**Kick-off: field player for the middle-size robot soccer league**

Our university team needs a new field player: a robot on wheels that finds the ball, keeps it and shoots without a driver. Opponents are now quicker than we are and lift the ball over our defence. We build three robots a year.

**League limits**
- Standing ready to play: 520 x 520 mm in plan, 800 mm high, 40 kg.
- Ball: 200 mm, 0.43 kg. No more than a third of it may lie inside the robot's outline.

**Play**
- 3 m/s straight ahead and 2.2 m/s in any other direction, without turning first. 2.5 m/s² in any direction, in bursts.
- It keeps the ball while reversing and turning.
- A lob that leaves at 7 to 10 m/s and a flat pass at 5 to 7 m/s. It changes between them within 2 s and can kick at full power again within 10 s.
- It sees the ball all round.
- Indoor carpet with steps of up to 5 mm at the seams. Other robots will ram it.

**Running it**
- It carries our 13-inch laptop, 310 x 225 x 20 mm, which runs the software on its own battery.
- The robot's own supply is 24 V class, to suit our chargers. One charge lasts a 15-minute half, and batteries are changed from outside by hand.
- Two people carry it, with 165 N at each hold.
- One stop button cuts drive and kick at once. Thirty seconds later nothing above 60 V may remain, and no kick may be possible. Releasing the button must not start anything.

**Making it**
Our own workshop does sheet metal and light machining, and students assemble with hand tools. At three robots a year we will make no dies or moulds. The deburring tumbler takes nothing longer than 300 mm.

# The design

## What the match asks of the machine

I plan for 35.5 kg, which is an estimate. The hard cases are:

- **Acceleration:** 35.5 kg x 2.5 m/s² = 89 N in the worst direction.
- **Lob:** at 10 m/s the ball carries 0.43 x 10² / 2 = 21.5 J.
- **A kick that misses the ball:** all the plunger's energy must stop inside the robot.
- **Lifting:** 35.5 x 9.81 / 2 = 174 N a person, over the 165 N asked. The laptop and both packs, 2.6 kg, would therefore be carried apart, if the team agrees: 32.9 x 9.81 / 2 = 161 N.

## Choices that set the layout

| Question | Taken | Rejected, and why |
|---|---|---|
| Drive | Four omni wheels on the diagonals | Three at 120° with the same motors: 2.9 m/s ahead at best, and 75 N in the worst direction, which is 2.1 m/s² at 35.5 kg |
| Kick energy | Solenoid fed by a capacitor | A spring storing 45 J over 75 mm needs 1,200 N at full draw and stays loaded after a stop. Air at 6 bar needs a 36 mm cylinder, and each kick takes 0.5 bar from a 1-litre tank, so a compressor must ride along |
| Lob or pass | Two levers on a sliding shaft, one solenoid | Two solenoids: both would have to strike on the centreline |
| Holding the ball | Two driven tyres | One roller across the mouth lies in the lever's swing |
| Sight all round | One camera under a hyperbolic mirror | Four cameras: four pictures to calibrate and join |

The plan is roughly a 480 mm square with cut corners, one wheel behind each. The mouth lies between the front wheels. Three plates stack up: a 6 mm base at 12 mm above the floor, and 3 mm decks with their tops at 85 and 235 mm. Drives and batteries sit below, kicker and power boards in the middle, controller and laptop on top. Four struts carry the camera.

## Wheels that do not hang on their motors

At 480 rpm a 100 mm wheel runs at 2.5 m/s. That is the speed along a diagonal; straight ahead it is 2.5 x √2 = 3.5 m/s.

At 40 kg each wheel carries 98 N, and ramming adds to it. A wheel on the motor's own shaft would pass all of that into the gearbox's bearings. Instead a steel axle runs in a 6000 and a 6803 bearing, both in one bore of a milled block. When the outer of a wheel's two discs carries the load, it acts 44.5 mm from the outer bearing's middle, so the 10 mm axle sees 4.4 N m, or 44 MPa. Dowels and a bored seat centre the motor, and the axle's socket takes its shaft without a coupling.

Driven wheels slip, so two sprung omni wheels at right angles measure travel.

## A kick that may miss

The capacitor holds 5,600 µF x 380² / 2 = 404 J. A mean 600 N over the 75 mm free stroke gives 45 J. The plunger pushes 118 mm below the lever shaft. The lob lever is 198 mm long to its knee, so 6 m/s at the plunger becomes 10 m/s there at the start of the swing. At the end of the free stroke the lever leans by 40°, and the same 6 m/s drives the ball at only about 7 m/s.

If the ball is missed, a rubber buffer takes up to 50 J in 15 mm. That peaks near 2 x 50 / 0.015 = 6.7 kN, 55 mm above the middle deck, or about 370 N m. A 15 mm keel ties the solenoid's feet to the base plate to carry it. A pillar under each lever bracket takes the levers' load down to the middle deck, so the 3 mm top deck does not carry it alone.

A linear servo slides the shaft 36 mm. A pin blocks the lever that is not chosen.

## Keeping the ball

The ball rests against two acetal rollers, and two 64 mm tyres on sprung arms draw it in. Their treads run at 4.7 m/s, above the robot's top speed. The tyres stand over 40 mm apart, and the 12 mm lever passes between them.

## What each axis needs and gets

| Axis | Needs | Has |
|---|---|---|
| Wheel | 89 N / 2 wheels x 0.05 m = 2.2 N m in bursts | 2.5 N m peak, 1.2 rated |
| Dribbler | 12 N (estimate) x 0.6 friction x 0.032 m = 0.23 N m when slipping | 0.6 N m peak, 0.2 rated |
| Plunger | For a 7 m/s lob, 10.5 J in the ball and 29 J in the plunger itself (about 1.6 kg at 6 m/s); for 10 m/s, 81 J in all | 45 J, enough for about 7.5 m/s before friction and the return spring |
| Selector | Friction of the shaft and of two sprung levers on their rest; to be measured | 20 N peak, 12 rated |

A dribbler that slips all the time would overload its motor, so the controller watches its current and, after 10 s of slipping, lowers it to that of 0.18 N m for as long as the robot holds the ball: (0.18 / 0.2)² = 0.81 of the rated heat. The tyres then turn with the ball instead of slipping, and each still pulls with 0.18 / 0.032 = 5.6 N, where slowing the ball at 2.5 m/s² takes 0.43 x 2.5 = 1.1 N. How warm a motor gets while its tyre stands still is to be tested.

## Pieces for three robots a year

Without dies or moulds, most pieces are laser-cut sheet or worked bar.

| Pieces | Material | Process and what it asks |
|---|---|---|
| Base plate, motor plates, keel | 6061 | Laser; seats and threads machined afterwards |
| Middle and top decks, skirt, roller and ranger brackets; handles | 5052; S355 | Laser, all but the decks then bent; one thickness per piece |
| Bearing blocks | 6061 | Milled, both bearings in one set-up |
| Pillars, wheel hubs, dribbler rims, cage rings | 6061 | Turned |
| Cage tube | Polycarbonate | Sawn from stock tube |
| Struts, hangers, small blocks | 6061 | Sawn from bar |
| Axles; lever shaft | C45; 42CrMo4 | Turned; the shaft is also ground |
| Levers | 7075 | Laser, with reamed bush seats |
| Solenoid plates, jacket, plunger core | S235 | Laser and bend; rolled; turned |
| Bobbin, ball rollers | Acetal | Turned |
| Battery trays, covers of live parts | PETG | Printed |

Most small outside pieces are tumbled. Those over 300 mm, such as the side skirts and struts, are brushed by hand.

Motors, omni discs, tyres, bearings, capacitor, converter, sensors, cameras and batteries are bought.

## Power, leads and the stop button

Two 22.2 V, 3.3 Ah packs each feed their own rail through a fuse and a relay. The stop button drops both relays, and only a separate start button pulls them in again. With the converter dead, a board on the capacitor's own terminals dumps the charge.

Most leads cross the decks through grommets or trimmed windows. The dribblers' leads arch over with slack for the arms' 20° swing. The controller's 12 V sockets are of another family than its 5 V sockets, so sensors cannot be plugged into them. The 22.2 V supply lead still shares the sensors' family and must get another, or it could be plugged into a 5 V socket.

## Assembly and service

1. Screw drives, odometry, battery trays and pillars to the base.
2. Build the middle deck with keel, solenoid and boards, then lower it on.
3. Slide in the packs. Build the top deck with levers and dribblers, then lower it on.
4. Add laptop, struts, camera and mirror, then skirt, handles and cover.

Packs come out through side doors with hook latches. A key reaches each axle's set screw through the base plate.

## Check against the brief

| Target | Verdict |
|---|---|
| 520 x 520 x 800 mm | Met: 493 x 488 x 790. During a lob the toe swings out and the length is 562 for a moment; to be cleared with the referees |
| 40 kg | 35.5 kg estimated; to be weighed |
| A third of the ball | About 65 of 200 mm, with 66.7 allowed; to be measured, as the ball yields where it is pressed |
| 3 and 2.2 m/s | 3.5 and 2.5 by calculation, 3.3 and 2.3 at 22.2 V; to be tested under load and near the end of a charge |
| 2.5 m/s² | 100 N / 35.5 kg = 2.8 in the worst direction, less what the motors' own rotors take through 19.2:1, to be worked out from their data; grip to be tested |
| Keeps the ball | To be tested |
| Lob and pass speeds | The pass isn't shown: the flat lever too slows against the plunger as it leans, so the ball's speed must be worked out over the stroke, then tested. The lob is missed but for the lower end of its range, about 7 m/s, which is to be tested too. For 10 m/s it needs 39.5 J x (10 / 7)² = 81 J against 45, so a stronger solenoid must be worked out, and with it capacitor, discharge, buffer, keel and recharging. The model below does not have them, and must not be released without them |
| Change in 2 s | 36 / 25 = 1.4 s at the servo's rated speed; to be tested |
| Kick again in 10 s | A pulse of 55 A for 16 ms at about 300 V takes 265 J; 265 / 40 W = 6.6 s; to be tested. But at 600 N the plunger alone takes √(2 x 0.075 x 1.6 / 600) = 20 ms, so the pulse must be worked out anew; the whole 404 J would take 10.1 s. Missed with an 81 J kick: at the same efficiency it takes 265 x 81 / 45 = 477 J, which is 12 s and more than the capacitor holds, so the converter must grow too |
| Sees all round | Met at a distance: a clear polycarbonate tube, 150 mm across with a 3 mm wall, carries the top plate, so no post stands in the view. Four 6 mm posts would each hide 3.6°, enough for a whole ball beyond 3.2 m. Close in, the camera deck hides the floor to 95 x 748 / 156 = 455 mm from the middle, so a ball at the skirt shows only its top. Whether that is enough, the tube's reflections and its strength when rammed are to be tested |
| 5 mm steps | Clearance is met: 6 mm stays free under the keel bolts' heads, and the trailing odometry wheel has to rise about 4 mm. The hole round its arm's stop pin is 7 mm: 1.5 mm of play at 16 mm from the pivot lets the wheel, at 55 mm, rise 5.2. A 6 mm hole would stop it at 3.4, and it would lift the robot for a moment. Missed sideways: the odometry wheels' rollers, 4.5 mm in radius, cannot roll up 5 mm and must be larger; the drive wheels' 9 mm ones ask 175 N from standstill against 100, so they need a run-up or must be larger too, to be worked out |
| Laptop | Met: tray of 314 x 229 mm inside, with lips and strap |
| 24 V class, packs changed by hand | Met: 22.2 V packs of 44 x 52 mm leave by openings 78 mm wide. Whether the team's chargers suit six lithium polymer cells is to be asked |
| 15-minute half | The busier pack, 80 % used, with two wheels and both dribblers at half load and 70 % efficiency: 73 Wh x 0.8 / (190 W x 0.5 / 0.7) = 26 min; to be tested |
| 165 N a hold | Missed by the complete robot, at 174 N: 1.9 kg must come off, or the team must agree to carry the laptop and both packs apart, which is still to be asked. That gives 161 N, too close to count as met before weighing. The holds allow 2 x 165 / 9.81 = 33.6 kg, only 0.7 kg more than that, and the stronger solenoid and larger capacitor that the lob needs may well add more, so this is to be worked out anew with them. 165 N gives about 134 MPa in the handle, taken as a straight beam; twist at its ends, struts and deck to be load-tested. In 5052, which yields at some 190, the margin would be 1.4, too little for a load that is jerked up and carried over feet, so the handles are of S355 steel: 355 / 134 = 2.6, for about 0.3 kg more |
| Stop, under 60 V in 30 s | Drive and kick are cut at once; discharge estimated at 20 s, which asks for 20 / (0.0056 x ln(380 / 60)) = 1.9 kohm, not specified in the model yet; to be tested, and to be worked out anew for the larger capacitor that the lob needs |
| Ramming | To be tested |

These weak spots stay open; if driving or ramming lifts a wheel or shifts the mirror, sprung wheel mounts or a mirror stay must be added. Four wheels on a stiff frame do not all press equally on uneven carpet. The lens alone carries the mirror, though a 2 mm gap keeps knocks on the top plate away from it. The wheels have no mechanical brake, and their bearings have only their own shields against dust. A stop therefore also brakes the wheels through their motors: each relay, as it drops, lays a 3.9 ohm resistor across its rail. Even a single turning motor then drives no more than 25 / 3.9 = 6.4 A through it, under the 7 A that a motor is allowed. How far the robot still rolls from 3.5 m/s is to be measured. The dribbler arms have no angle sensor.

design.py (build123d, millimetres) builds the pieces and their assembly, and ends with product, the parts list, where each made piece names the folder of its shop programs. Its other words: bodies: what moves as one, the first standing still; joins: how the copies of a body hold; joints: a tree, each at 0 in the pose drawn; stops: copies that meet at the end of a range; followers: pushed along until they touch; rolls: how it runs on the floor; springs: their two ends; cables: drawn only; order: each copy with the way it comes from, and how far; show: about six seconds of the product at work; along: threaded on before the wire is fixed; yearly: how many are made in a year; spec: the ratings, loads, sizes and flows of such a product; drives: what moves each axis; tools: tool points with their payload. Part 1 of 5:

FILE: design.py
"""Middle-size soccer robot: four omni wheels, two dribblers, a solenoid kicker and a mirror camera.

x points forward through the ball mouth, y to the robot's left, z up. "hand" is 1 on the left and -1 on the right.
"""

from collections import namedtuple
from functools import cache
from math import acos, asin, atan, atan2, copysign, cos, degrees, hypot, radians, sin, sqrt, tan

from build123d import *


HANDS = (1, -1)
CORNERS = (45, 135, 225, 315)  # front left, rear left, rear right, front right
SIDES = (0, 90, 180, 270)

# Threads and fits. Every screw in tapped metal is set with medium thread-locker
PITCH = {2: 0.4, 3: 0.5, 4: 0.7, 5: 0.8, 6: 1.0, 8: 1.25, 12: 1.75}
CLEAR = {2: 2.4, 3: 3.4, 4: 4.5, 5: 5.5, 6: 6.6, 8: 9.0}
STANDOFF_D, STANDOFF_H, CLINCH_D = 4.2, 10, 5.4
WASHER_T, WAVE_T = 1.6, 0.5
LEAD_IN, SEAT_LEAD_IN, BROAD_LEAD_IN = 0.5, 0.4, 1
PRESS = 0.03  # pins and bushes in reamed holes

# Plates and pillars
FLOOR_GAP, BASE_T, DECK_T = 12, 6, 3
BASE_TOP = FLOOR_GAP + BASE_T
MID_Z, DECK_TOP = 82, 235
MID_TOP, DECK_Z = MID_Z + DECK_T, DECK_TOP - DECK_T
PLATE_GAP = 0.5
WHEEL_NOTCH_W = 88
BASE_NOTCH = [(240, -110), (240, 110), (226, 75), (195, 0), (226, -75)]
MID_OUTLINE = [(150, 50), (185, 50), (221, 80), (221, 116), (125, 212), (-125, 212), (-212, 125)]
MOUTH_X, MOUTH_HALF = 140, 108
PILLAR_D = 12
LONG_PILLARS = [(108, 220), (-108, 220), (-220, 108)]
SHORT_PILLARS = [(205, 108), (-32, 204), (118, 70), (0, 52)]  # the inner ones take the recoil of the kick
LEAD_HOLE_D, MOTOR_LEAD_R = 18, 72
LEAD_HOLES = [(135, 62), (-115, 56)]
PLUG_HOLE_D, BATTERY_LEAD_HOLE = 22, (104, 192)  # its grommet passes an XT60 or a USB-A plug
DECK_WINDOWS = [(-75, 0, 80, 230), (40, 100, 120, 30), (40, -100, 120, 30)]  # x, y, length, width
DECK_WINDOW_R, LINING_T, LINING_LAP = 12, 1.5, 1.5  # rubber lines every edge that a cable crosses

# Skirt
HALF, CORNER, SKIRT_T, SKIRT_R = 240, 73, 3, 12
SIDE_HALF = HALF - CORNER
FACET_HALF = CORNER / sqrt(2)
NOSE_X, FUNNEL_L, FUNNEL_ANGLE = 249, 48, 28
NOSE_Y = HALF + SIDE_HALF - NOSE_X
SEAM_X, SEAM = 114, 1
WINDOW_R = 4
RANGER_WINDOW = (0, 152, 102, 50)  # along, height above the floor, width, size upward
SIDE_WINDOW = (134, 152.5, 33, 59)
LOW_SLOT = (-19, 38.5, 60, 17)
EIGHT_D, EIGHT_PITCH, EIGHT_Z = 21, 22, 71
GRIP_HOLE = [(36, 222), (36, 202), (18, 182)]
FACET_WINDOW = (0, 117, 33, 60)
AXLE_HOLE_D = 18
REAR_WINDOW = (81, 150, 72, 52)
FACET_HOLE_D, FACET_HOLE_PITCH, FACET_HOLE_ROWS = 4, 24, (81, 158)
RELIEF_R, RELIEF_DEPTH, RELIEF_Z = 28, 24, 184  # in the edge of each flange of the mouth, beside the dribbler
BLOCK_A, BLOCK_L, BLOCK_OFFSET = 15, 20, 8
CLIP_T, CLIP_DROP, CLIP_LEG, CLIP_SCREW, CLIP_DECK_SCREW = 2, 14, 24, 9, 17
WIDE_CLIP, NARROW_CLIP, NARROW_CLIP_X = 60, 32, -133
DOOR_X, HINGE_Z, DOOR_GAP = 36, 85, 1.7
HINGE_L, HINGE_LEAF, HINGE_T, HINGE_PITCH, HINGE_HOLE = 56, 14, 1, 28, 9
KNUCKLE_R = SKIRT_T / 2 + HINGE_T
HINGE_X = (DOOR_X + SEAM_X) / 2
LATCH_L, LATCH_W, LATCH_T, LATCH_NOTCH = 23, 13, 2, 6
LATCH_HEAD, LATCH_HEAD_D = (24, 4), 17
LATCH_AT, LATCH_Z = 48, 34  # each side of the door's middle
LATCH_LIFTS = (0, 0, 10, 45)  # left front, left rear, right front, right rear

# Drive unit, by radius from the robot's centre
WHEEL_D, WHEEL_R = 100, 253
AXLE_Z = WHEEL_D / 2
DISC_W, ROLLERS, ROLLER_D, ROLLER_L, ROLLER_PIN = 19, 10, 18, 16, 3
ROLLER_R = (WHEEL_D - ROLLER_D) / 2
WHEEL_IN, WHEEL_OUT = WHEEL_R - DISC_W, WHEEL_R + DISC_W
HOUSING_A, HOUSING_L, HOUSING_OUT = MID_Z - BASE_TOP, 44, 222
HOUSING_IN = HOUSING_OUT - HOUSING_L
HOUSING_ROOM_D, HOUSING_ROOM, HOUSING_LIP_D, HOUSING_LIP, HOUSING_CORNER = 44, 3, 23, 2, 2
HOUSING_FEET, HOUSING_FACE = (48, 28), (54, 20)
AXLE_D, BEARING_D, BEARING_W = 10, 26, 8  # bearing 6000 at the wheel
TAIL_BEARING_BORE, TAIL_BEARING_W = 17, 5  # bearing 6803 at the motor, in the same bore
BEARING_IN, TAIL_BEARING_IN = HOUSING_OUT - BEARING_W, HOUSING_IN + HOUSING_ROOM + HOUSING_LIP
DOWEL_D, DOWEL_PITCH, DOWEL_IN = 4, 54, 7
DOWEL_SEAT, DOWEL_HOLE = round(DOWEL_D - PRESS, 2), DOWEL_D + 0.03
MOTOR_PLATE_T, RETAINER_T, RETAINER_D, RETAINER_BORE, RETAINER_PCD = 6, 2, 46, 22, 36
MOTOR_FACE = HOUSING_IN - MOTOR_PLATE_T
MOTOR_D, GEARBOX_L, MOTOR_L, MOTOR_PILOT, MOTOR_PCD, MOTOR_SHAFT_L, MOTOR_FLAT = 45, 44, 128, 26, 35, 24, 4
MOTOR_SEAT_D = MOTOR_PILOT + 0.04
SOCKET_D, SOCKET_DEPTH, SHOULDER_D, SHOULDER_L, GRUB_R, GRUB_WAY_D = 20, 18, 14, 4, 192, 7
TAIL_JOURNAL_D, TAIL_JOURNAL_L = TAIL_BEARING_BORE + 0.01, 8  # m5
AXLE_IN = TAIL_BEARING_IN + TAIL_BEARING_W - TAIL_JOURNAL_L
SOCKET_L = BEARING_IN - SHOULDER_L - AXLE_IN
AXLE_L = WHEEL_OUT - 0.5 - AXLE_IN
KEY_W, KEY_L, KEY_DEPTH, KEY_R, KEYWAY_TOP = 3, 16, 1.8, 246, 6.4  # DIN 6885 A
HUB_FLANGE_D, HUB_FLANGE_T, HUB_D, HUB_PCD = 44, 6, 20, 32
HUB_L, HUB_NOSE = WHEEL_OUT - HOUSING_OUT, WHEEL_IN - HUB_FLANGE_T - HOUSING_OUT
HUB_SPIGOT, HUB_BORE = HUB_D - 0.05, AXLE_D
JOURNAL_D, JOURNAL_L, HUB_SEAT_D = AXLE_D + 0.01, BEARING_W, AXLE_D - 0.03  # m5 in the bearing, a slip fit in the hub
END_WASHER = (5.3, 15, 2)  # DIN 7349 M5

# Odometry
ODO_D, ODO_W, ODO_HUB = 60, 16, 8
ODO_UNITS = [(-115, -25, 0), (105, -20, -90)]  # x, y, heading
ODO_ARM_Y, ODO_ARM_T, ODO_ARM_W, ODO_REACH, ODO_STOP = 17, 8, 18, 55, 16
ENCODER_D, ENCODER_L, ENCODER_PILOT, ENCODER_PCD, ENCODER_SHAFT = 38, 35, 20, 30, 6
ODO_BLOCK = (30, 20, 26)
ODO_SPRING_X, ODO_SPRING_D, ODO_SPRING_WIRE, ODO_SPRING_FREE, ODO_TONGUE = -28, 13, 1.0, 60, (7, 8)
ODO_SPRING_L = MID_Z - ODO_D / 2 - ODO_ARM_W / 2
PIVOT_D, STOP_PIN_D, ODO_STOP_HOLE = 6, 4, 7  # the play lets the wheel rise 5 at a carpet seam
STOP_PIN_SEAT = round(STOP_PIN_D - PRESS, 2)
ODO_SWING = degrees(2 * asin((ODO_STOP_HOLE - STOP_PIN_D) / 4 / ODO_STOP))

# Solenoid but for its height
COIL_Z, COIL_FRONT, STROKE = 140, 110, 90
WINDING_L, WINDING_D, FLANGE_T, FLANGE_D, BARREL_D, SPIGOT_L = 105, 74.5, 5, 76, 44, 17  # 13 layers of 1.09 over the enamel, with tape between and round them
COIL_L = WINDING_L + 2 * FLANGE_T
COIL_REAR = COIL_FRONT - COIL_L
CORE_D, CORE_L, BOBBIN_BORE, BORE_DEPTH = 38, 150, 38.4, 125
NOSE_D, NOSE_L, NOSE_GUIDE, NOSE_SPIGOT_D, NOSE_SPIGOT_L = 25, 128, 25.5, 19.95, 15
CORE_SEAT_D, CORE_SEAT_L, CORE_THREAD = 20, 16, 20
NOSE_STUD, TIP_STUD = (12, 9.4, 4, 18), (8, 6.2, 3, 15)  # thread, root of its relief, relief, length
TIP_L, TIP_THREAD = 20.5, 18
COIL_PLATE_T, COIL_PLATE_W, COIL_FOOT, COIL_FEET, KEEL_BOLT_AT, TIE_PITCH, TIE_L = 5, 86, 38, 26, 29, 66, 320
KEEL_T, KEEL_REAR, KEEL_STEP, KEEL_NOSE_H, KEEL_SCREWS, KEEL_BOLT_HOLE = 15, -44, 94, 14, (2, 28, 54), 7
BOBBIN_L = SPIGOT_L + COIL_L + COIL_PLATE_T
JACKET_T, JACKET_R, JACKET_ANGLE = 2, 40, 340
SLEEVE_BORE, SLEEVE_D, SLEEVE_L, SLEEVE_RIB, SLEEVE_SLOT = FLANGE_D + 0.4, 2 * JACKET_R - 0.4, COIL_L - 0.4, (13, 3), (4, 17)
STOP_RING_T, BUFFER_D, BUFFER_HOLE, TAIL_BUFFER_L, KICK_SQUEEZE = 4, 76, 55, 30, 15
COLLAR_D, COLLAR_T = BUFFER_D, 6
CORE_FRONT = COIL_REAR - SPIGOT_L + BORE_DEPTH - STOP_RING_T - STROKE
CORE_REAR = CORE_FRONT - CORE_L
COLLAR_REAR = CORE_REAR - 2 * COLLAR_T
RETURN_D, RETURN_WIRE, RETURN_FREE = 50.8, 3, 155
RETURN_L = COIL_REAR - COIL_PLATE_T - COLLAR_REAR - COLLAR_T
FREE_STROKE = STROKE - KICK_SQUEEZE
KICK_BUFFER_L = RETURN_L - FREE_STROKE  # takes up to 50 J out of the plunger before it reaches the stop ring
TAIL_X = COLLAR_REAR - TAIL_BUFFER_L - COIL_PLATE_T

# Kick levers
LEVER_X, LEVER_Z, LEVER_A, LEVER_LEAN, LEVER_PITCH, LEVER_HUB = 146, 258, 12, 9, 36, 24
LOB_L, FLAT_L, TOE_L, TOE_ANGLE = 198, 166, 31, 54
LUG_L, LUG_W, LUG_RISE = 32, 10, 18
SHAFT_BAR, SHAFT_OVER, SET_COLLAR, LEVER_PLAY = 8, 4, (16, 8), 0.2
SHAFT_D, BUSH_BORE = SHAFT_BAR - 0.05, SHAFT_BAR + 0.04  # the bores close by 0.03 as they are pressed, which leaves 0.06 of play
BUSH_SEAT, BUSH_FLANGE_D, BUSH_FLANGE_T = 10, 15, 1  # H7; the bush is sold with its press allowance
SWIVEL_SEAT, SWIVEL_RING, SWIVEL_BALL, SWIVEL_W, SWIVEL_HOLE = 16, 5, 13, 8, 14  # H7 for a spherical bearing 8 x 16 x 8
SWIVEL_DEPTH = (SWIVEL_W + SWIVEL_RING) / 2
SPACER_L, SPACER_BORE = LEVER_PITCH - LEVER_A - 2 * (LEVER_PLAY + BUSH_FLANGE_T), SHAFT_BAR + 0.2
PARK_ALONG, PARK_GAP, PARK_D, PARK_L = 20, 0.4, 6, 32  # under the lug of the lever that is not chosen
PARK_SEAT = round(PARK_D - PRESS, 2)
LEVER_EYE, ANCHOR_X, RECALL_D, RECALL_WIRE, RECALL_FREE = 36, -24, 10, 1.0, 110  # the levers' return springs
FLOAT_D, FLOAT_L, FLOAT_STUD = 12, 17, 8
BRACKET_Y = LEVER_PITCH + LEVER_A / 2 + LEVER_PLAY + SET_COLLAR[1]
BRACKET_FOOT, BRACKET_SCREW = (-42, -8), -16
LEVER_PILLAR_D, LEVER_PILLAR_AT, BRACKET_SEAT = 10, -35, (-29, 3)  # a pillar under each bracket takes the kick down to the middle deck
SHAFT_L = 2 * (BRACKET_Y + LEVER_A + SHAFT_OVER) + LEVER_PITCH
SHAFT_END = SHAFT_L - BRACKET_Y - LEVER_A - SHAFT_OVER
PAD_T, PAD_L, PAD_W, REST_T, REST_L, REST_SCREW, REST_SCREWS = 8, 24, 92, 4, 13, -1.5, 48
REST_FRONT = LEVER_X + (LEVER_Z - DECK_TOP - REST_T) * tan(radians(LEVER_LEAN)) - LEVER_A / 2 / cos(radians(LEVER_LEAN))
LEVER_SWING = LUG_RISE + degrees(asin((LEVER_Z - DECK_TOP - PAD_T - LUG_W / 2) / LUG_L))
SERVO_A, SERVO_H, SERVO_L, SERVO_ROD, SERVO_OUT, SERVO_SCREWS, SERVO_THREAD = 16, 22, 95, 9, 8, (20, 70), 6
SERVO_SEAT_H = LEVER_Z - DECK_TOP - SERVO_H / 2

# Dribblers, about the tyre's centre: z along its axis, x forward, y up on the left
TYRE_AT, TYRE_RISE, TYRE_SWEEP = (220, 52, 195), 35, 20  # a ball on the rollers lifts each tyre 4 mm off its stop
TYRE_D, TYRE_W, TYRE_BORE, RIM_D, RIM_DISH = 64, 30, 39, 40, (34, 3)
ARM_T, ARM_Z, ARM_PIVOT, ARM_SWING, ARM_BOSS, ARM_W = 6, -23, (-80, 25), 20, 44, 24
ARM_STOP_R, ARM_PIN_D, ARM_PIN_L, ARM_HOOK = 22, 6, 24, (-42, 13)
ARM_PIN_SEAT = round(ARM_PIN_D - PRESS, 2)
SPINNER_D, SPINNER_L, SPINNER_PILOT, SPINNER_PCD, SPINNER_SHAFT, SPINNER_SHAFT_L, SPINNER_FLAT = 36, 86, 22, 28, 8, 28, 3
RIM_GRUB_Z = -7
HANGER_W, HANGER_T, HANGER_BELOW, HANGER_SCREWS = 30, 20, 29, 18
ARM_AXLE_D, ARM_AXLE_L, PIVOT_BEARING_D, PIVOT_BEARING_W, HANGER_SEAT, HANGER_HOLE = 8, 30, 22, 7, 8, 18
PIVOT_SEAT_D = PIVOT_BEARING_D - 0.02
PIVOT_SPACER_D, PIVOT_SPACER_BORE, PIVOT_SPACER_L = 12, ARM_AXLE_D + 0.1, HANGER_T - 2 * HANGER_SEAT
ARM_BACK = ARM_Z - ARM_T / 2
HANGER_Z = ARM_BACK - PIVOT_SPACER_L - PIVOT_BEARING_W + HANGER_SEAT
HANGER_H = (DECK_Z - TYRE_AT[2] - HANGER_Z * sin(radians(TYRE_RISE))) / cos(radians(TYRE_RISE)) - ARM_PIVOT[1]
HOOK_PIN_L, EYE_AT, EYE_H, EYE_D, EYE_WIRE = 25, (152, 78), 9, 9, 3
PULL_D, PULL_WIRE, PULL_FREE = 10, 1.2, 64

# Ball rollers
SUPPORT_AT, SUPPORT_ANGLE, SUPPORT_D, SUPPORT_W, SUPPORT_SHOULDER = (190, 69, 107), 35, 40, 15.6, 16
SUPPORT_EDGE, SUPPORT_BORE = 4, PIVOT_D + 0.1
SUPPORT_BRACKET_W, SUPPORT_FOOT, SUPPORT_SCREWS = 26, 26, (7, 19)

# Batteries
BATTERY, BATTERY_AT, TRAY_WALL = (44, 108, 52), (62, 175), 3
TRAY_EARS, EAR_D = [(-32, -25), (-32, 35), (32, 25)], 12
BATTERY_SOCKET, BATTERY_SOCKET_Y, BATTERY_PLUG = (8, 13.6, 6.4), 32, (14, 16, 8)  # XT60
FOAM_A, FOAM_T, DOOR_PAD_Z = 30, 12, 38
GLIDE, GLIDE_RAMP = (30, 50, 10), (4, 10)  # the pack squeezes it by 1
PULL_TAB_W, PULL_TAB_T, PULL_TAB_Z, PULL_TAB_OFF = 16, 1, 63, 5

# Laptop
STRAP_W, STRAP_T = 20, 1.5
LAPTOP, LAPTOP_AT, LAPTOP_TILT = (225, 310, 20), (-138, 243), 12
TRAY_T, RAIL_H, RAIL_L, LIP_W, LAPTOP_STRAP = 2, 25, 105, 200, 150
TRAY_L, FRONT_LIP_W, FRONT_LIP_H = LAPTOP[0] + 4 * TRAY_T, 120, 20
TRAY_HALF = LAPTOP[1] / 2 + 2 * TRAY_T
LEG_T, LEG_W, LEG_FOOT, LEG_SCREWS, LEG_FOOT_SCREW = 3, 26, 19, 7, 13
LEG_STATIONS, LEG_HOLE = (26, 194), 14
LAPTOP_PORTS, PORT_Z, PORT_DEPTH = (-3, 13, 53), 7, 4

# Boards and sensors but for the rangers
BOARD_T, BOARD_INSET, BOARD_CORNER = 1.6, 4.5, 3
DRIVER_BOARD, POWER_BOARD, FIRING_BOARD, CONTROL_BOARD = (96, 64), (170, 64), (96, 64), (110, 150)
DRIVERS_AT, POWER_AT, FIRING_AT, CONTROL_AT = [(45, 94), (-58, 94), (45, -164)], (0, 161), (62, -95), (42, 0)
XH, PH, XT = 7, 6, 10  # heights of JST XH and JST PH sockets, and of XT30 and XT60 sockets
PH_PLUGS = ("servo", "firing")  # the controller's 12 V leads take JST PH, so that no 5 V sensor's XH plug fits their sockets
PLUGS = {  # the middle and height of each keyed socket on its board
    "Driver board": {"supply": (-43.5, 6, XT), "signals": (22, -26, XH), "motor A": (-19, 23, XT), "motor B": (21, 23, XT)},
    "Power board": {"left battery": (-69, -15, XT), "right battery": (-69, 16, XT), "driver 1": (32, -8, XT), "driver 2": (32, 20, XT), "driver 3": (32, -20, XT),
                    "converter": (48, 26, XT), "start": (68, 20, XH), "stop": (68, 9, XH), "main switch": (68, -2, XH), "logic": (66, -19, XH)},
    "Firing board": {"charger": (-28, 23, 15), "capacitor": (-7.5, 22, 21), "coil": (19, 23.5, 28), "signals": (27, -27, PH)},
    "Capacitor board": {"supply": (-26, 15.5, XH), "converter": (-24, 23, XH), "pulse": (31, -13, 0)},
    "Controller board": {name: (x, y, PH if name in PH_PLUGS else XH) for name, (x, y) in {
        "wheel 1": (34, 64), "wheel 2": (17, 64), "odometry 1": (0, 64), "odometry 2": (-17, 64), "line 1": (-34, 64),
        "driver 1": (36, 48), "driver 2": (9, 48), "ranger 1": (-13, 48), "supply": (-34, 48), "servo": (38, 35), "dribbler 1": (38, 22),
        "wheel 4": (34, -64), "wheel 3": (17, -64), "ball": (0, -64), "line 2": (-17, -64), "ranger 2": (-34, -64),
        "driver 3": (36, -48), "firing": (11, -48), "display": (-10, -48), "heading": (-31, -48), "buttons": (-30, -26), "dribbler 2": (38, -35),
    }.items()},
}
CAPACITOR_AT, CAPACITOR_D, CAPACITOR_H, CAPACITOR_BOARD = (-48, -116), 90, 105, 82
TERMINAL_PITCH, TERMINAL_H, TERMINAL_THREAD, PULSE_PITCH, PULSE_HOLE = 32, 7, 9, 7.8, 1.7
CASE_WALL, CASE_ROOM, CASE_SCREW_R, CASE_LUG_W, CASE_LUG_T, CASE_SLOT, CASE_SLOT_ANGLE = 2.4, 29, 52, 11, 6, 8, -22
CASE_H = CAPACITOR_H + CASE_ROOM + CASE_WALL
CASE_END_PLAY = 0.6  # over the can, so that the lugs always seat on the deck
VENT_W, VENT_L, VENT_PITCH = 3, 44, 6
GUARD_H, GUARD_WALL, GUARD_FLOOR = 30, 2, 1.5
GUARD_NOTCHES = [(-37, 33.5, 15), (19, 35, -22)]  # round the sockets: from x, to x, and from y out to the edge
CONVERTER, CONVERTER_AT, CONVERTER_SCREWS = (60, 45, 26), (-138, -76), 44
RANGER_Z, RANGER_Y, RANGER_PITCH, RANGER_D, RANGER_BOARD, RANGER_SCREWS = 137, 226, 22, 16, (46, 22), (20, 8)
RANGER_BRACKET_W, RANGER_FOOT, RANGER_FOOT_SCREWS, BRACKET_T = 48, 28, (14, 21), 2
LINE_SENSOR, LINE_SENSOR_Y, LINE_SCREWS = (170, 14, 4), 186, 156
BALL_SENSOR, BALL_SENSOR_AT, BALL_SENSOR_SCREWS = (22, 16, 22), (139, -18), 11
DISPLAY, DISPLAY_AT, DISPLAY_SCREWS = (36, 80, 10), (-185, -85), 64
BUTTONS_AT, BUTTON_HOLE = [(-195, 2), (-195, 28), (-195, 54)], 12.2
START_AT = (-195, -24)
MAIN_SWITCH_AT, MAIN_SWITCH_HOLE = (-190, 88), (19.2, 12.9)

# Tower; places on a strut are across it, up it from the deck, and out of its outer face
STRUT_W, STRUT_T, STRUT_LEAN, STRUT_R = 25, 10, 25, 272
FOOT_W, FOOT_H, FOOT_L, FOOT_SCREWS, STRUT_FOOT_SCREWS = 20, 45, 32, 10, (17, 36)
HANDLE_T, HANDLE_W, HANDLE_END_Z, HANDLE_TOP_Z, HANDLE_REACH = 5, 16, 280, 307, 78
COVER_Z, COVER_TOP, COVER_T, STRIP_T, STRIP_W = 332, 512, 1.5, 0.5, 27
TAPE_T = 2  # hook-and-loop tape under the cover
CABLE_CLIP, CABLE_CLIPS_AT = (24, 12, 11), (135, 265)  # on the inner faces of the rear struts
CAMERA_DECK_Z, CAMERA_DECK_T, CAMERA_DECK_HALF = 592, 2, 95
GUSSET_TOP, GUSSET_END, GUSSET_L, GUSSET_ROWS, GUSSET_PITCH = 48, 26, 45, (22, 34), 12
DECK_LIP_W, DECK_LIP_L = 88, 18
CAGE_H, CAGE_D, CAGE_WALL = 185, 150, 3  # a clear tube, as posts would hide the ball
CAGE_BORE, CAGE_RING_H, CAGE_FLANGE, CAGE_SCREW_R = 124, 12, 3, 66
TOP_Z = CAMERA_DECK_Z + CAGE_H
TOP_D, TOP_T, LID_D, LID_T, RING_T, RING_D, RING_BORE = 246, 5, 248, 3, 5, 230, 200
RIM_H, RIM_W, RIM_ANGLE, RIM_SCREW_ANGLE = 15, 8, 64, 24
HOLDER_Z, HOLDER_D, HOLDER_T, HOLDER_A, HOLDER_H, ADJUST_R = 603, 108, 12, 66, 25, 46
CAMERA_A, CAMERA_H, CAMERA_SCREWS, LENS_D, LENS_L = 46, 40, 30, 28, 30
CAMERA_LEAD = (-16, 0)
TUBE_D, TUBE_WALL, TUBE_Z, TUBE_L = 50, 2, 691, 76
MOUNT_Z, MOUNT_D, MOUNT_H, MOUNT_RIM_D, MOUNT_RIM_H = 667, 44, 22, 56, 10
MOUNT_SOCKET = MOUNT_Z + MOUNT_H + MOUNT_RIM_H - TUBE_Z
MOUNT_SCREWS, MOUNT_BORE, MOUNT_SOCKET_D = (11, 28), LENS_D + 0.4, TUBE_D + 0.2
MOUNT_SEAT, MOUNT_APERTURE = HOLDER_Z + HOLDER_T + CAMERA_H + LENS_L - MOUNT_Z, 25  # the shoulder that rests on the lens
MIRROR_FLANGE, MIRROR_SPIGOT, MIRROR_A, MIRROR_B = 8, 8, 24, 17
MIRROR_Z = TUBE_Z + TUBE_L + MIRROR_FLANGE  # 2 under the top plate: mirror and camera tilt as one, and knocks on the cage pass them by
MIRROR_D = TUBE_D - 2 * TUBE_WALL - 0.2
NEEDLE_HOLE, NEEDLE_DEPTH = 2.05, 6
STOP_AT, STOP_T, STOP_PLATE, STOP_GUARD, STOP_EAR, STOP_HOLE, STOP_SCREWS = (33, 338), 3, (32, 42), 20, 26, 16.2, (6, 14)
STOP_TRAVEL = 3
CHANNEL_AT, CHANNEL_T, CHANNEL, CHANNEL_SCREWS, CHANNEL_HOLES = (24, -12), 3, (52, 26, 38), (30, 16), (12, 9)
FRONT_CAMERA, COMPASS, COMPASS_DROP, COMPASS_SCREWS = (44, 22, 24), (50, 24), 25, 16


def up_strut(z):
    """The distance up a strut's outer face to the height z."""
    return (z - DECK_TOP) / cos(radians(STRUT_LEAN))


COVER_FROM, COVER_TO = up_strut(COVER_Z), up_strut(COVER_TOP)
GUSSET_R = STRUT_R - (CAMERA_DECK_Z - DECK_TOP) * tan(radians(STRUT_LEAN)) + CAMERA_DECK_T / cos(radians(STRUT_LEAN))
GUSSET_Y = up_strut(CAMERA_DECK_Z) - CAMERA_DECK_T * tan(radians(STRUT_LEAN))
STRUT_L = 389
FOOT_R = STRUT_R - STRUT_T / cos(radians(STRUT_LEAN))


# ---------------------------------------------------------------- features

Bend = namedtuple("Bend", "start end angle radius")


def k_factor(radius, t):
    return 0.38 if radius <= t else 0.43 if radius <= 3 * t else 0.5


def allowance(angle, radius, t):
    return radians(angle) * (radius + k_factor(radius, t) * t)


def setback(angle, radius, t):
    """From a bend's outer corner back to where the sheet is still flat."""
    return (radius + t) * tan(radians(angle) / 2)


def deduction(angle, radius, t):
    """How much shorter the blank is than the two outer faces of a bend."""
    return 2 * setback(angle, radius, t) - allowance(angle, radius, t)


def folded(blank, t, bends, base=(0, 0)):
    """A sheet of thickness t over the blank, folded upward on the bend lines. The face at base stays on z = 0."""
    sheet, zones = blank.faces()[0], []
    for bend in bends:
        a, b = Vector(bend.start), Vector(bend.end)
        across = (b - a).normalized().cross(Vector(0, 0, 1)) * allowance(bend.angle, bend.radius, t) / 2
        zones.append(Face(Wire.make_polygon([a - across, b - across, b + across, a + across])))
    flats = list(Compound([sheet]).cut(*zones).faces())
    first = min(flats, key=lambda flat: flat.distance_to(Vector(base)))
    todo, solids, waiting = [(first, Location())], [], list(zip(bends, zones))
    flats.remove(first)
    while todo:
        flat, place = todo.pop()
        solids.append(Solid.extrude(flat, (0, 0, t)).moved(place))
        for bend, zone in [pair for pair in waiting if flat.distance_to(pair[1]) < 1e-4]:
            waiting.remove((bend, zone))
            a, b, width = Vector(bend.start), Vector(bend.end), allowance(bend.angle, bend.radius, t)
            out = (b - a).normalized().cross(Vector(0, 0, 1))
            side = Edge.make_line(a - out * width / 2, b - out * width / 2)
            out = out if flat.distance_to(side) < 1e-4 else -out
            along = out.cross(Vector(0, 0, 1))
            axis = Axis(a - out * width / 2 + Vector(0, 0, t + bend.radius), along)

            def turn(share):
                return Pos(axis.position) * Location((0, 0, 0), along, bend.angle * share) * Pos(-axis.position - out * width * share)

            for strip in Compound([sheet]).intersect(zone).faces():
                cuts = []
                for share in (0, 0.25, 0.5, 0.75, 1):
                    shift = out * width * (share - 0.5)
                    line = strip.intersect(Edge.make_line(a + shift, b + shift)).vertices()
                    ends = sorted((Vector(v) for v in line), key=along.dot)
                    cuts.append((share, ends[0], ends[-1]))
                walls = [Wire.make_polygon([p, q, q + Vector(0, 0, t), p + Vector(0, 0, t)]).moved(turn(share)) for share, p, q in cuts]
                square = all(abs(along.dot(p - cuts[0][1])) + abs(along.dot(q - cuts[0][2])) < 1e-4 for _, p, q in cuts)
                solids.append((Solid.revolve(Face(walls[0]), bend.angle, axis) if square else Solid.make_loft(walls)).moved(place))
            for child in [other for other in flats if other.distance_to(zone) < 1e-4]:
                flats.remove(child)
                todo.append((child, place * turn(1)))
    return solids[0].fuse(*solids[1:], tol=1e-4)


def lathed(points):
    """The solid of a half section (radius, z) about z."""
    return Solid.revolve(Face(Wire.make_polygon([(r, 0, z) for r, z in points])), 360, Axis.Z)


def drill_point(d):
    return d / 2 / tan(radians(59))


class Tapped(BasePartObject):
    """A blind metric thread, down from the surface, with its tapping hole three pitches deeper."""

    def __init__(self, d, depth):
        core, floor = (d - PITCH[d]) / 2, -depth - 3 * PITCH[d]
        section = [(0, d), (d / 2, d), (d / 2, -depth), (core, -depth), (core, floor), (0, floor - drill_point(2 * core))]
        super().__init__(lathed(section), mode=Mode.SUBTRACT)


class Drilled(BasePartObject):
    """A drilled hole, down from the surface; depth is that of its full diameter."""

    def __init__(self, d, depth):
        super().__init__(lathed([(0, 0), (d / 2, 0), (d / 2, -depth), (0, -depth - drill_point(d))]), mode=Mode.SUBTRACT)


class Sunk(BasePartObject):
    """A clearance hole through a sheet, countersunk for ISO 10642."""

    def __init__(self, d, t):
        head, hole = 1.12 * d, CLEAR[d] / 2
        super().__init__(lathed([(0, 0), (head, 0), (hole, hole - head), (hole, -t), (0, -t)]), mode=Mode.SUBTRACT)


UP = (Align.CENTER, Align.CENTER, Align.MIN)
DOWN = (Align.CENTER, Align.CENTER, Align.MAX)
FLIP = Rot(180, 0, 0)


def polar(r, angle):
    return r * cos(radians(angle)), r * sin(radians(angle))


def frame(origin, x_dir, z_dir):
    return Plane(origin, x_dir, z_dir).location


def both_sides(points):
    return [(x, hand * y) for hand in HANDS for x, y in points]


def grid(dx, dy):
    return [(i * dx / 2, j * dy / 2) for i in HANDS for j in HANDS]


def circle_of(d, count, start=0):
    return [polar(d / 2, start + 360 * k / count) for k in range(count)]


def board_holes(size):
    dx, dy = size[0] - 2 * BOARD_INSET, size[1] - 2 * BOARD_INSET
    middle = [(0, i * dy / 2) if dx > dy else (i * dx / 2, 0) for i in HANDS]
    return grid(dx, dy) + (middle if max(size) > 120 else [])


# ---------------------------------------------------------------- places of all copies; a screw comes from its own +z

AT = {}


def over(frames, *places):
    return [f * p for f in frames for p in places]


def from_above(points, z):
    return [Pos(x, y, z) for x, y in points]


def from_below(points, z):
    return [Pos(x, y, z) * FLIP for x, y in points]


def plan(places):
    return [(p.position.X, p.position.Y) for p in places]


def spots(*names):
    return [point for name in names for point in plan(AT[name])]


# Drive units: z points outward along the axle from the robot's centre, y up
DRIVES = [Rot(0, 0, a) * frame((0, 0, AXLE_Z), (0, 1, 0), (1, 0, 0)) for a in CORNERS]
AXLES = over(DRIVES, Rot(0, 0, 180))  # with the set screw down, over its hole in the base plate
ON_TOP = Rot(-90, 0, 0)
DOWELS = [(i * DOWEL_PITCH / 2, 0) for i in HANDS]
HOUSING_SPOTS = [(t, (HOUSING_IN + HOUSING_OUT) / 2 + r) for t, r in grid(*HOUSING_FEET)]
AT["Bearing block"] = over(DRIVES, Pos(0, 0, HOUSING_IN))
AT["Axle bearing outer"] = AT["Axle bearing inner"] = over(DRIVES, Pos(0, 0, BEARING_IN))
AT["Tail bearing outer"] = AT["Tail bearing inner"] = over(DRIVES, Pos(0, 0, TAIL_BEARING_IN))
AT["Bearing retainer"], AT["Wheel hub"] = over(DRIVES, Pos(0, 0, HOUSING_OUT)), over(AXLES, Pos(0, 0, HOUSING_OUT))
AT["Retainer screw"] = over(DRIVES, *from_above(circle_of(RETAINER_PCD, 3, 90), HOUSING_OUT + RETAINER_T))
AT["Axle"] = over(AXLES, Pos(0, 0, AXLE_IN))
AT["Axle key"] = over(AXLES, Pos(0, AXLE_D / 2 - KEY_DEPTH, KEY_R) * ON_TOP)
AT["Axle set screw"] = over(AXLES, Pos(0, MOTOR_FLAT + 6, GRUB_R) * ON_TOP)
AT["Motor plate"] = AT["Wheel motor"] = over(DRIVES, Pos(0, 0, MOTOR_FACE))
AT["Wheel motor shaft"] = over(AXLES, Pos(0, 0, MOTOR_FACE))
AT["Motor dowel"] = over(DRIVES, *from_below(DOWELS, HOUSING_IN + DOWEL_IN))
AT["Wheel motor screw"] = over(DRIVES, *from_above(circle_of(MOTOR_PCD, 4, 45), HOUSING_IN))
AT["Motor plate screw"] = over(DRIVES, *from_below(grid(*HOUSING_FACE), MOTOR_FACE))
AT["Omni disc"] = over(DRIVES, Pos(0, 0, WHEEL_R - DISC_W / 2), Pos(0, 0, WHEEL_R + DISC_W / 2) * Rot(0, 0, 90))
AT["Omni roller"] = over(AT["Omni disc"], *[Rot(0, 0, 360 * k / ROLLERS) * Pos(ROLLER_R, 0, 0) * ON_TOP for k in range(ROLLERS)])
AT["Disc screw"] = over(DRIVES, *from_above(circle_of(HUB_PCD, 4, 45), WHEEL_OUT))
AT["Axle washer"] = over(DRIVES, Pos(0, 0, WHEEL_OUT))
AT["Axle screw"] = over(DRIVES, Pos(0, 0, WHEEL_OUT + END_WASHER[2]))
BLOCK_PLAN = plan(over(DRIVES, *[Pos(t, 0, r) for t, r in HOUSING_SPOTS]))
AT["Block base screw"] = from_below(BLOCK_PLAN, FLOOR_GAP)
AT["Block deck screw"] = from_above(BLOCK_PLAN, MID_TOP)

# Plates and pillars
AT["Base plate"], AT["Middle deck"], AT["Top deck"] = [Pos(0, 0, FLOOR_GAP)], [Pos(0, 0, MID_Z)], [Pos(0, 0, DECK_Z)]
AT["Long pillar"] = from_above(both_sides(LONG_PILLARS), BASE_TOP)
AT["Short pillar"] = from_above(both_sides(SHORT_PILLARS), BASE_TOP)
AT["Pillar base screw"] = from_below(spots("Long pillar", "Short pillar"), FLOOR_GAP)
AT["Short pillar screw"] = from_above(spots("Short pillar"), MID_TOP)
AT["Long pillar screw"] = from_above(spots("Long pillar"), DECK_TOP)
AT["Grommet"] = from_above([*circle_of(2 * MOTOR_LEAD_R, 4, 45), *LEAD_HOLES], MID_Z)
AT["Battery grommet"] = from_above(both_sides([BATTERY_LEAD_HOLE]), MID_Z)
AT["Long edge trim"], AT["Short edge trim"] = [from_above([window[:2] for window in windows], DECK_Z) for windows in (DECK_WINDOWS[:1], DECK_WINDOWS[1:])]

# Odometry units: x along the rolling direction, y up, z from the encoder to the wheel
ODOS = [Pos(x, y, ODO_D / 2) * Rot(0, 0, a) * Rot(90, 0, 0) for x, y, a in ODO_UNITS]
ENCODER_Z = -ODO_ARM_Y - ODO_ARM_T
ODO_BLOCK_X, ODO_BLOCK_Z = -ODO_REACH - ODO_STOP / 2, ENCODER_Z - WASHER_T
ODO_FEET = (ODO_BLOCK[1] / 4, 3 * ODO_BLOCK[1] / 4)
AT["Odometry wheel"] = ODOS
AT["Odometry set screw"] = over(ODOS, Pos(0, ENCODER_SHAFT / 2 - 0.5 + 4, -ODO_W / 2 - ODO_HUB / 2) * ON_TOP)
AT["Odometry arm"] = AT["Odometry encoder"] = AT["Odometry encoder shaft"] = over(ODOS, Pos(0, 0, ENCODER_Z))
AT["Encoder screw"] = over(ODOS, *from_above(circle_of(ENCODER_PCD, 3), -ODO_ARM_Y))
AT["Odometry block"] = over(ODOS, Pos(ODO_BLOCK_X, 0, ODO_BLOCK_Z))
AT["Odometry washer"] = over(ODOS, Pos(-ODO_REACH, 0, ODO_BLOCK_Z))
AT["Odometry pivot"] = over(ODOS, Pos(-ODO_REACH, 0, ODO_BLOCK_Z + 10))
AT["Odometry stop pin"] = over(ODOS, Pos(-ODO_REACH - ODO_STOP, 0, ODO_BLOCK_Z - 10))
AT["Odometry block screw"] = from_below(plan(over(ODOS, *[Pos(ODO_BLOCK_X, 0, ODO_BLOCK_Z - z) for z in ODO_FEET])), FLOOR_GAP)
AT["Odometry spring"] = over(ODOS, Pos(ODO_SPRING_X, ODO_ARM_W / 2, ENCODER_Z + ODO_ARM_T / 2) * ON_TOP)
AT["Spring guide screw"] = from_below(spots("Odometry spring"), MID_Z)
AT["Spring guide nut"] = from_above(spots("Odometry spring"), MID_TOP)

# Batteries and line sensors
BAYS = [Pos(BATTERY_AT[0], hand * BATTERY_AT[1], BASE_TOP) for hand in HANDS]
AT["Left battery tray"], AT["Right battery tray"] = BAYS[:1], BAYS[1:]
AT["Battery"] = [bay * Pos(0, 0, TRAY_WALL + BATTERY[2] / 2) * Rot(90 - 90 * hand, 0, 0) for bay, hand in zip(BAYS, HANDS)]
AT["Battery plug"] = [Pos(BATTERY[0] / 2, hand * BATTERY_SOCKET_Y, 0) * Pos(pack.position) for pack, hand in zip(AT["Battery"], HANDS)]
AT["Battery strap"] = [Pos(x, y, PULL_TAB_Z) * Rot(90 - 90 * hand, 0, 0) for (x, y), hand in zip(plan(BAYS), HANDS)]
AT["Deck pad"] = from_below(plan(BAYS), MID_Z)
AT["Battery tray screw"] = [bay * Pos(x, hand * y, TRAY_WALL) for bay, hand in zip(BAYS, HANDS) for x, y in TRAY_EARS]
AT["Line sensor"] = [Pos(0, hand * LINE_SENSOR_Y, FLOOR_GAP) * FLIP for hand in HANDS]
AT["Line sensor screw"] = over(AT["Line sensor"], *[Pos(i * LINE_SCREWS / 2, 0, LINE_SENSOR[2]) for i in HANDS])


# Solenoid
def on_coil(x, way=1):
    """On the coil's axis at x: z points forward (way 1) or back, y up."""
    return frame((x, 0, COIL_Z), (0, way, 0), (way, 0, 0))


AT["Coil plate"] = [on_coil(COIL_FRONT + COIL_PLATE_T, -1), on_coil(COIL_REAR, -1), on_coil(TAIL_X)]
AT["Coil plate screw"] = from_below(plan(over(AT["Coil plate"], *[Pos(i * COIL_FEET, 0, COIL_FEET) for i in HANDS])), MID_Z)
AT["Keel"] = [Pos(0, KEEL_T / 2, BASE_TOP) * Rot(90, 0, 0)]
AT["Keel bolt"] = from_below(plan(over(AT["Coil plate"][:2], Pos(0, 0, KEEL_BOLT_AT))), FLOOR_GAP)
AT["Keel base screw"], AT["Keel deck screw"] = from_below([(x, 0) for x in KEEL_SCREWS], FLOOR_GAP), from_above([(x, 0) for x in KEEL_SCREWS], MID_TOP)
AT["Coil sleeve"] = [on_coil(COIL_REAR)]
AT["Bobbin"] = [on_coil(COIL_REAR - SPIGOT_L)]
AT["Solenoid coil"] = [on_coil(COIL_REAR + FLANGE_T)]
AT["Coil jacket"] = [on_coil(COIL_REAR) * Rot(0, 0, 90 + (360 - JACKET_ANGLE) / 2)]
AT["Tie rod"] = over([on_coil((COIL_FRONT + COIL_PLATE_T + TAIL_X + TIE_L) / 2)], *from_above(grid(TIE_PITCH, TIE_PITCH), 0))
TIE_FACES = [on_coil(COIL_FRONT + COIL_PLATE_T), on_coil(COIL_REAR - COIL_PLATE_T, -1), on_coil(TAIL_X + COIL_PLATE_T), on_coil(TAIL_X, -1)]
AT["Tie nut"] = over(TIE_FACES, *from_above(grid(TIE_PITCH, TIE_PITCH), 0))
AT["Stop ring"] = [on_coil(CORE_FRONT + STROKE)]
AT["Plunger core"], AT["Plunger nose"], AT["Plunger collar"] = [on_coil(CORE_REAR)], [on_coil(CORE_FRONT)], [on_coil(COLLAR_REAR)]
AT["Plunger tip"] = [on_coil(CORE_FRONT + NOSE_L)]
AT["Collar screw"] = AT["Tail buffer"] = [on_coil(COLLAR_REAR, -1)]
AT["Kick buffer"] = [on_coil(COIL_REAR - COIL_PLATE_T, -1)]
AT["Return spring"] = [on_coil(COLLAR_REAR + COLLAR_T)]


# Kick levers
def on_shaft(y):
    """On the lever shaft at y: x forward, y up, z to the right."""
    return Pos(LEVER_X, y, LEVER_Z) * Rot(90, 0, 0)


AT["Lob lever"], AT["Flat lever"] = [on_shaft(LEVER_A / 2)], [on_shaft(LEVER_PITCH + LEVER_A / 2)]
AT["Lever bracket"] = [on_shaft(BRACKET_Y + LEVER_A), on_shaft(-BRACKET_Y)]
LEVERS = AT["Lob lever"] + AT["Flat lever"]
BUSH_MOUTHS = (Pos(), Pos(0, 0, LEVER_A) * FLIP)  # both flanges face the spacer
AT["Plain bush"] = [at * mouth for at, mouth in zip(LEVERS, BUSH_MOUTHS)]
AT["Swivel bearing"] = over(AT["Lever bracket"], Pos(0, 0, LEVER_A - SWIVEL_W / 2))
ON_LUG = Rot(0, 0, 180 - LUG_RISE)  # x along the lug, y down
PARK_AT = plan([ON_LUG * Pos(PARK_ALONG, (LUG_W + PARK_D) / 2 + PARK_GAP)])[0]
AT["Park pin"] = [at * Pos(*PARK_AT) * back for at, back in zip(AT["Lever bracket"], BUSH_MOUTHS)]
ON_LEVER_BACK = Rot(0, 0, LEVER_LEAN) * Pos(-LEVER_A / 2, -LEVER_EYE, LEVER_A / 2) * Rot(0, -90, 0)
AT["Lever eye"] = over(LEVERS, ON_LEVER_BACK)
ANCHORS = [(ANCHOR_X, -hand * LEVER_PITCH / 2) for hand in HANDS]
AT["Anchor eye"], AT["Anchor nut"] = from_below(ANCHORS, DECK_Z), from_above(ANCHORS, DECK_TOP)
EYE_RIM = (EYE_D + EYE_WIRE) / 2
RECALL_ENDS = [((anchor * Pos(EYE_RIM, 0, EYE_H)).position, (eye * Pos(0, 0, EYE_H + EYE_RIM)).position) for anchor, eye in zip(AT["Anchor eye"], AT["Lever eye"])]
RECALL_L = round((RECALL_ENDS[0][1] - RECALL_ENDS[0][0]).length, 1)
AT["Lever spring"] = [Plane(rear, z_dir=front - rear).location for rear, front in RECALL_ENDS]
AT["Lever bracket screw"] = from_below(plan(over(AT["Lever bracket"], Pos(BRACKET_SCREW, 0, LEVER_A / 2))), DECK_Z)
AT["Lever pillar"] = from_above(plan(over(AT["Lever bracket"], Pos(LEVER_PILLAR_AT, 0, LEVER_A / 2))), MID_TOP)
AT["Lever pillar foot screw"] = from_below(spots("Lever pillar"), MID_Z)
AT["Lever pillar screw"] = from_above(spots("Lever pillar"), LEVER_Z + BRACKET_SEAT[1])
AT["Lever shaft"] = [on_shaft(SHAFT_END)]
AT["Lever spacer"] = [on_shaft((LEVER_PITCH + SPACER_L) / 2)]
AT["Set collar"] = [on_shaft(BRACKET_Y), on_shaft(-LEVER_A / 2 - LEVER_PLAY)]
AT["Collar set screw"] = over(AT["Set collar"], Pos(0, SHAFT_D / 2 + 4, SET_COLLAR[1] / 2) * ON_TOP)
AT["Lever rest"], AT["Lever pad"] = [Pos(REST_FRONT - REST_L / 2, 0, DECK_TOP)], [Pos(REST_FRONT - REST_L - PAD_L / 2, 0, DECK_TOP)]
REST_HOLES = [(REST_SCREW, i * REST_SCREWS / 2) for i in HANDS]
AT["Rest screw"] = over(AT["Lever rest"], *from_above(REST_HOLES, REST_T))
AT["Floating joint"] = [on_shaft(SHAFT_END)]
SERVO_Y = SHAFT_END + FLOAT_L + SERVO_OUT
AT["Selector servo"] = AT["Selector servo rod"] = [on_shaft(SERVO_Y)]
SERVO_PLAN = plan(over(AT["Selector servo"], *[Pos(0, 0, -z) for z in SERVO_SCREWS]))
AT["Servo seat"] = [Pos(LEVER_X, SERVO_Y + sum(SERVO_SCREWS) / 2, DECK_TOP)]
AT["Servo screw"] = from_below(SERVO_PLAN, DECK_Z)


# Dribblers
def dribbler(hand):
    level, rise = polar(1, TYRE_RISE)
    ahead, aside = polar(1, TYRE_SWEEP)
    return frame((TYRE_AT[0], hand * TYRE_AT[1], TYRE_AT[2]), (ahead, hand * aside, 0), (level * aside, -hand * level * ahead, rise))


DRIBBLERS = [dribbler(hand) for hand in HANDS]
PIVOTS = [d * Pos(ARM_PIVOT[0], hand * ARM_PIVOT[1], 0) * Rot(0, 0, 90 - 90 * hand) for d, hand in zip(DRIBBLERS, HANDS)]
HANGER_MOUTHS = [Pos(i * HANGER_SCREWS / 2, HANGER_H, 0) * Rot(TYRE_RISE - 90, 0, 0) * Pos(0, 8.5, 0) for i in HANDS]
AT["Dribbler tyre"] = DRIBBLERS
AT["Dribbler rim"] = over(DRIBBLERS, Pos(0, 0, -TYRE_W / 2))
AT["Rim set screw"] = over(DRIBBLERS, Pos(0, SPINNER_FLAT + 16, RIM_GRUB_Z) * ON_TOP)
AT["Dribbler arm"] = [d * Pos(0, 0, ARM_Z) * Rot(90 - 90 * hand, 0, 0) for d, hand in zip(DRIBBLERS, HANDS)]
AT["Dribbler motor"] = AT["Dribbler motor shaft"] = over(DRIBBLERS, Pos(0, 0, ARM_BACK))
AT["Dribbler motor screw"] = over(DRIBBLERS, *from_above(circle_of(SPINNER_PCD, 4, 45), ARM_Z + ARM_T / 2))
AT["Dribbler hanger"] = over(PIVOTS, Pos(0, 0, HANGER_Z))
AT["Pivot bearing outer"] = AT["Pivot bearing inner"] = over(PIVOTS, Pos(0, 0, HANGER_Z - HANGER_SEAT), Pos(0, 0, HANGER_Z - HANGER_T + HANGER_SEAT) * FLIP)
AT["Pivot spacer"] = over(PIVOTS, *[Pos(0, 0, ARM_BACK - k * (PIVOT_SPACER_L + PIVOT_BEARING_W)) * FLIP for k in range(3)])
AT["Dribbler pivot"] = over(PIVOTS, Pos(0, 0, ARM_BACK + ARM_T))
AT["Pivot washer"] = over(AT["Pivot spacer"][2::3], Pos(0, 0, PIVOT_SPACER_L))
AT["Pivot nut"] = over(AT["Pivot washer"], Pos(0, 0, WASHER_T))
AT["Dribbler stop pin"] = over(PIVOTS, Pos(0, -ARM_STOP_R, ARM_BACK + ARM_T - ARM_PIN_L))

AT["Hanger screw"] = from_above(plan(over(AT["Dribbler hanger"], *HANGER_MOUTHS)), DECK_TOP)
AT["Spring post"] = [d * Pos(ARM_HOOK[0], hand * ARM_HOOK[1], ARM_BACK) * FLIP for d, hand in zip(DRIBBLERS, HANDS)]
AT["Eye bolt"] = from_above(both_sides([EYE_AT]), MID_TOP)
AT["Eye bolt nut"] = from_below(both_sides([EYE_AT]), MID_Z)
PULL_ENDS = [((eye * Pos(0, 0, EYE_H + EYE_RIM)).position, (post * Pos(0, 0, HOOK_PIN_L - 8)).position) for eye, post in zip(AT["Eye bolt"], AT["Spring post"])]
PULL_L = round((PULL_ENDS[0][1] - PULL_ENDS[0][0]).length - 4.5, 1)
AT["Dribbler spring"] = [Plane(low, z_dir=high - low).location for low, high in PULL_ENDS]

# Ball rollers: z along the axle toward the bracket, y up
SUPPORTS = [Pos(SUPPORT_AT[0], hand * SUPPORT_AT[1], SUPPORT_AT[2]) * Rot(0, 0, 90 + hand * (90 - SUPPORT_ANGLE)) * Rot(90, 0, 0) for hand in HANDS]
AT["Ball roller"] = over(SUPPORTS, Pos(0, 0, -SUPPORT_W / 2))
AT["Roller axle"] = over(SUPPORTS, Pos(0, 0, -SUPPORT_SHOULDER / 2) * FLIP)
AT["Roller bracket"] = over(SUPPORTS, Pos(0, 0, SUPPORT_SHOULDER / 2))
AT["Roller nut"] = over(SUPPORTS, Pos(0, 0, SUPPORT_SHOULDER / 2 + DECK_T))
SUPPORT_PLAN = plan(over(AT["Roller bracket"], *[Pos(i * SUPPORT_SCREWS[0], 0, SUPPORT_SCREWS[1]) for i in HANDS]))
AT["Roller bracket screw"] = from_above(SUPPORT_PLAN, MID_TOP + DECK_T)
AT["Roller bracket nut"] = from_below(SUPPORT_PLAN, MID_Z)

# Boards, capacitor and sensors
AT["Driver board"] = from_above(DRIVERS_AT, MID_Z + STANDOFF_H)
AT["Power board"] = [Pos(*POWER_AT, MID_Z + STANDOFF_H) * Rot(0, 0, 180)]
AT["Firing board"] = from_above([FIRING_AT], MID_Z + STANDOFF_H)
AT["Controller board"] = from_above([CONTROL_AT], DECK_Z + STANDOFF_H)
LOW_BOARDS = (("Driver board", DRIVER_BOARD), ("Power board", POWER_BOARD))
AT["Board screw"] = [p for name, size in LOW_BOARDS for p in over(AT[name], *from_above(board_holes(size), BOARD_T))]
AT["Firing guard"] = over(AT["Firing board"], Pos(0, 0, BOARD_T))
AT["Firing tray"] = from_above([FIRING_AT], MID_TOP)
AT["Guard screw"] = over(AT["Firing guard"], *from_above(board_holes(FIRING_BOARD), GUARD_H))
AT["Board standoff"] = from_above(spots("Board screw", "Guard screw"), MID_Z)
AT["Controller screw"] = over(AT["Controller board"], *from_above(board_holes(CONTROL_BOARD), BOARD_T))
AT["Controller standoff"] = from_above(spots("Controller screw"), DECK_Z)
AT["Capacitor"] = AT["Capacitor case"] = from_above([CAPACITOR_AT], MID_TOP)
TERMINALS = [(0, i * TERMINAL_PITCH / 2) for i in HANDS]  # plus, minus
AT["Capacitor board"] = over(AT["Capacitor"], Pos(0, 0, CAPACITOR_H + TERMINAL_H))
AT["Terminal screw"] = over(AT["Capacitor board"], *from_above(TERMINALS, BOARD_T))
CASE_HOLES = circle_of(2 * CASE_SCREW_R, 4, 45)
AT["Case screw"] = over(AT["Capacitor case"], *from_above(CASE_HOLES, CASE_LUG_T))
AT["Step-up converter"] = from_above([CONVERTER_AT], MID_TOP)
AT["Converter screw"] = over(AT["Step-up converter"], *from_below([(i * CONVERTER_SCREWS / 2, 0) for i in HANDS], -DECK_T))
AT["Ball sensor"] = from_above([BALL_SENSOR_AT], MID_TOP)
AT["Ball sensor screw"] = over(AT["Ball sensor"], *from_below([(i * BALL_SENSOR_SCREWS / 2, 0) for i in HANDS], -DECK_T))
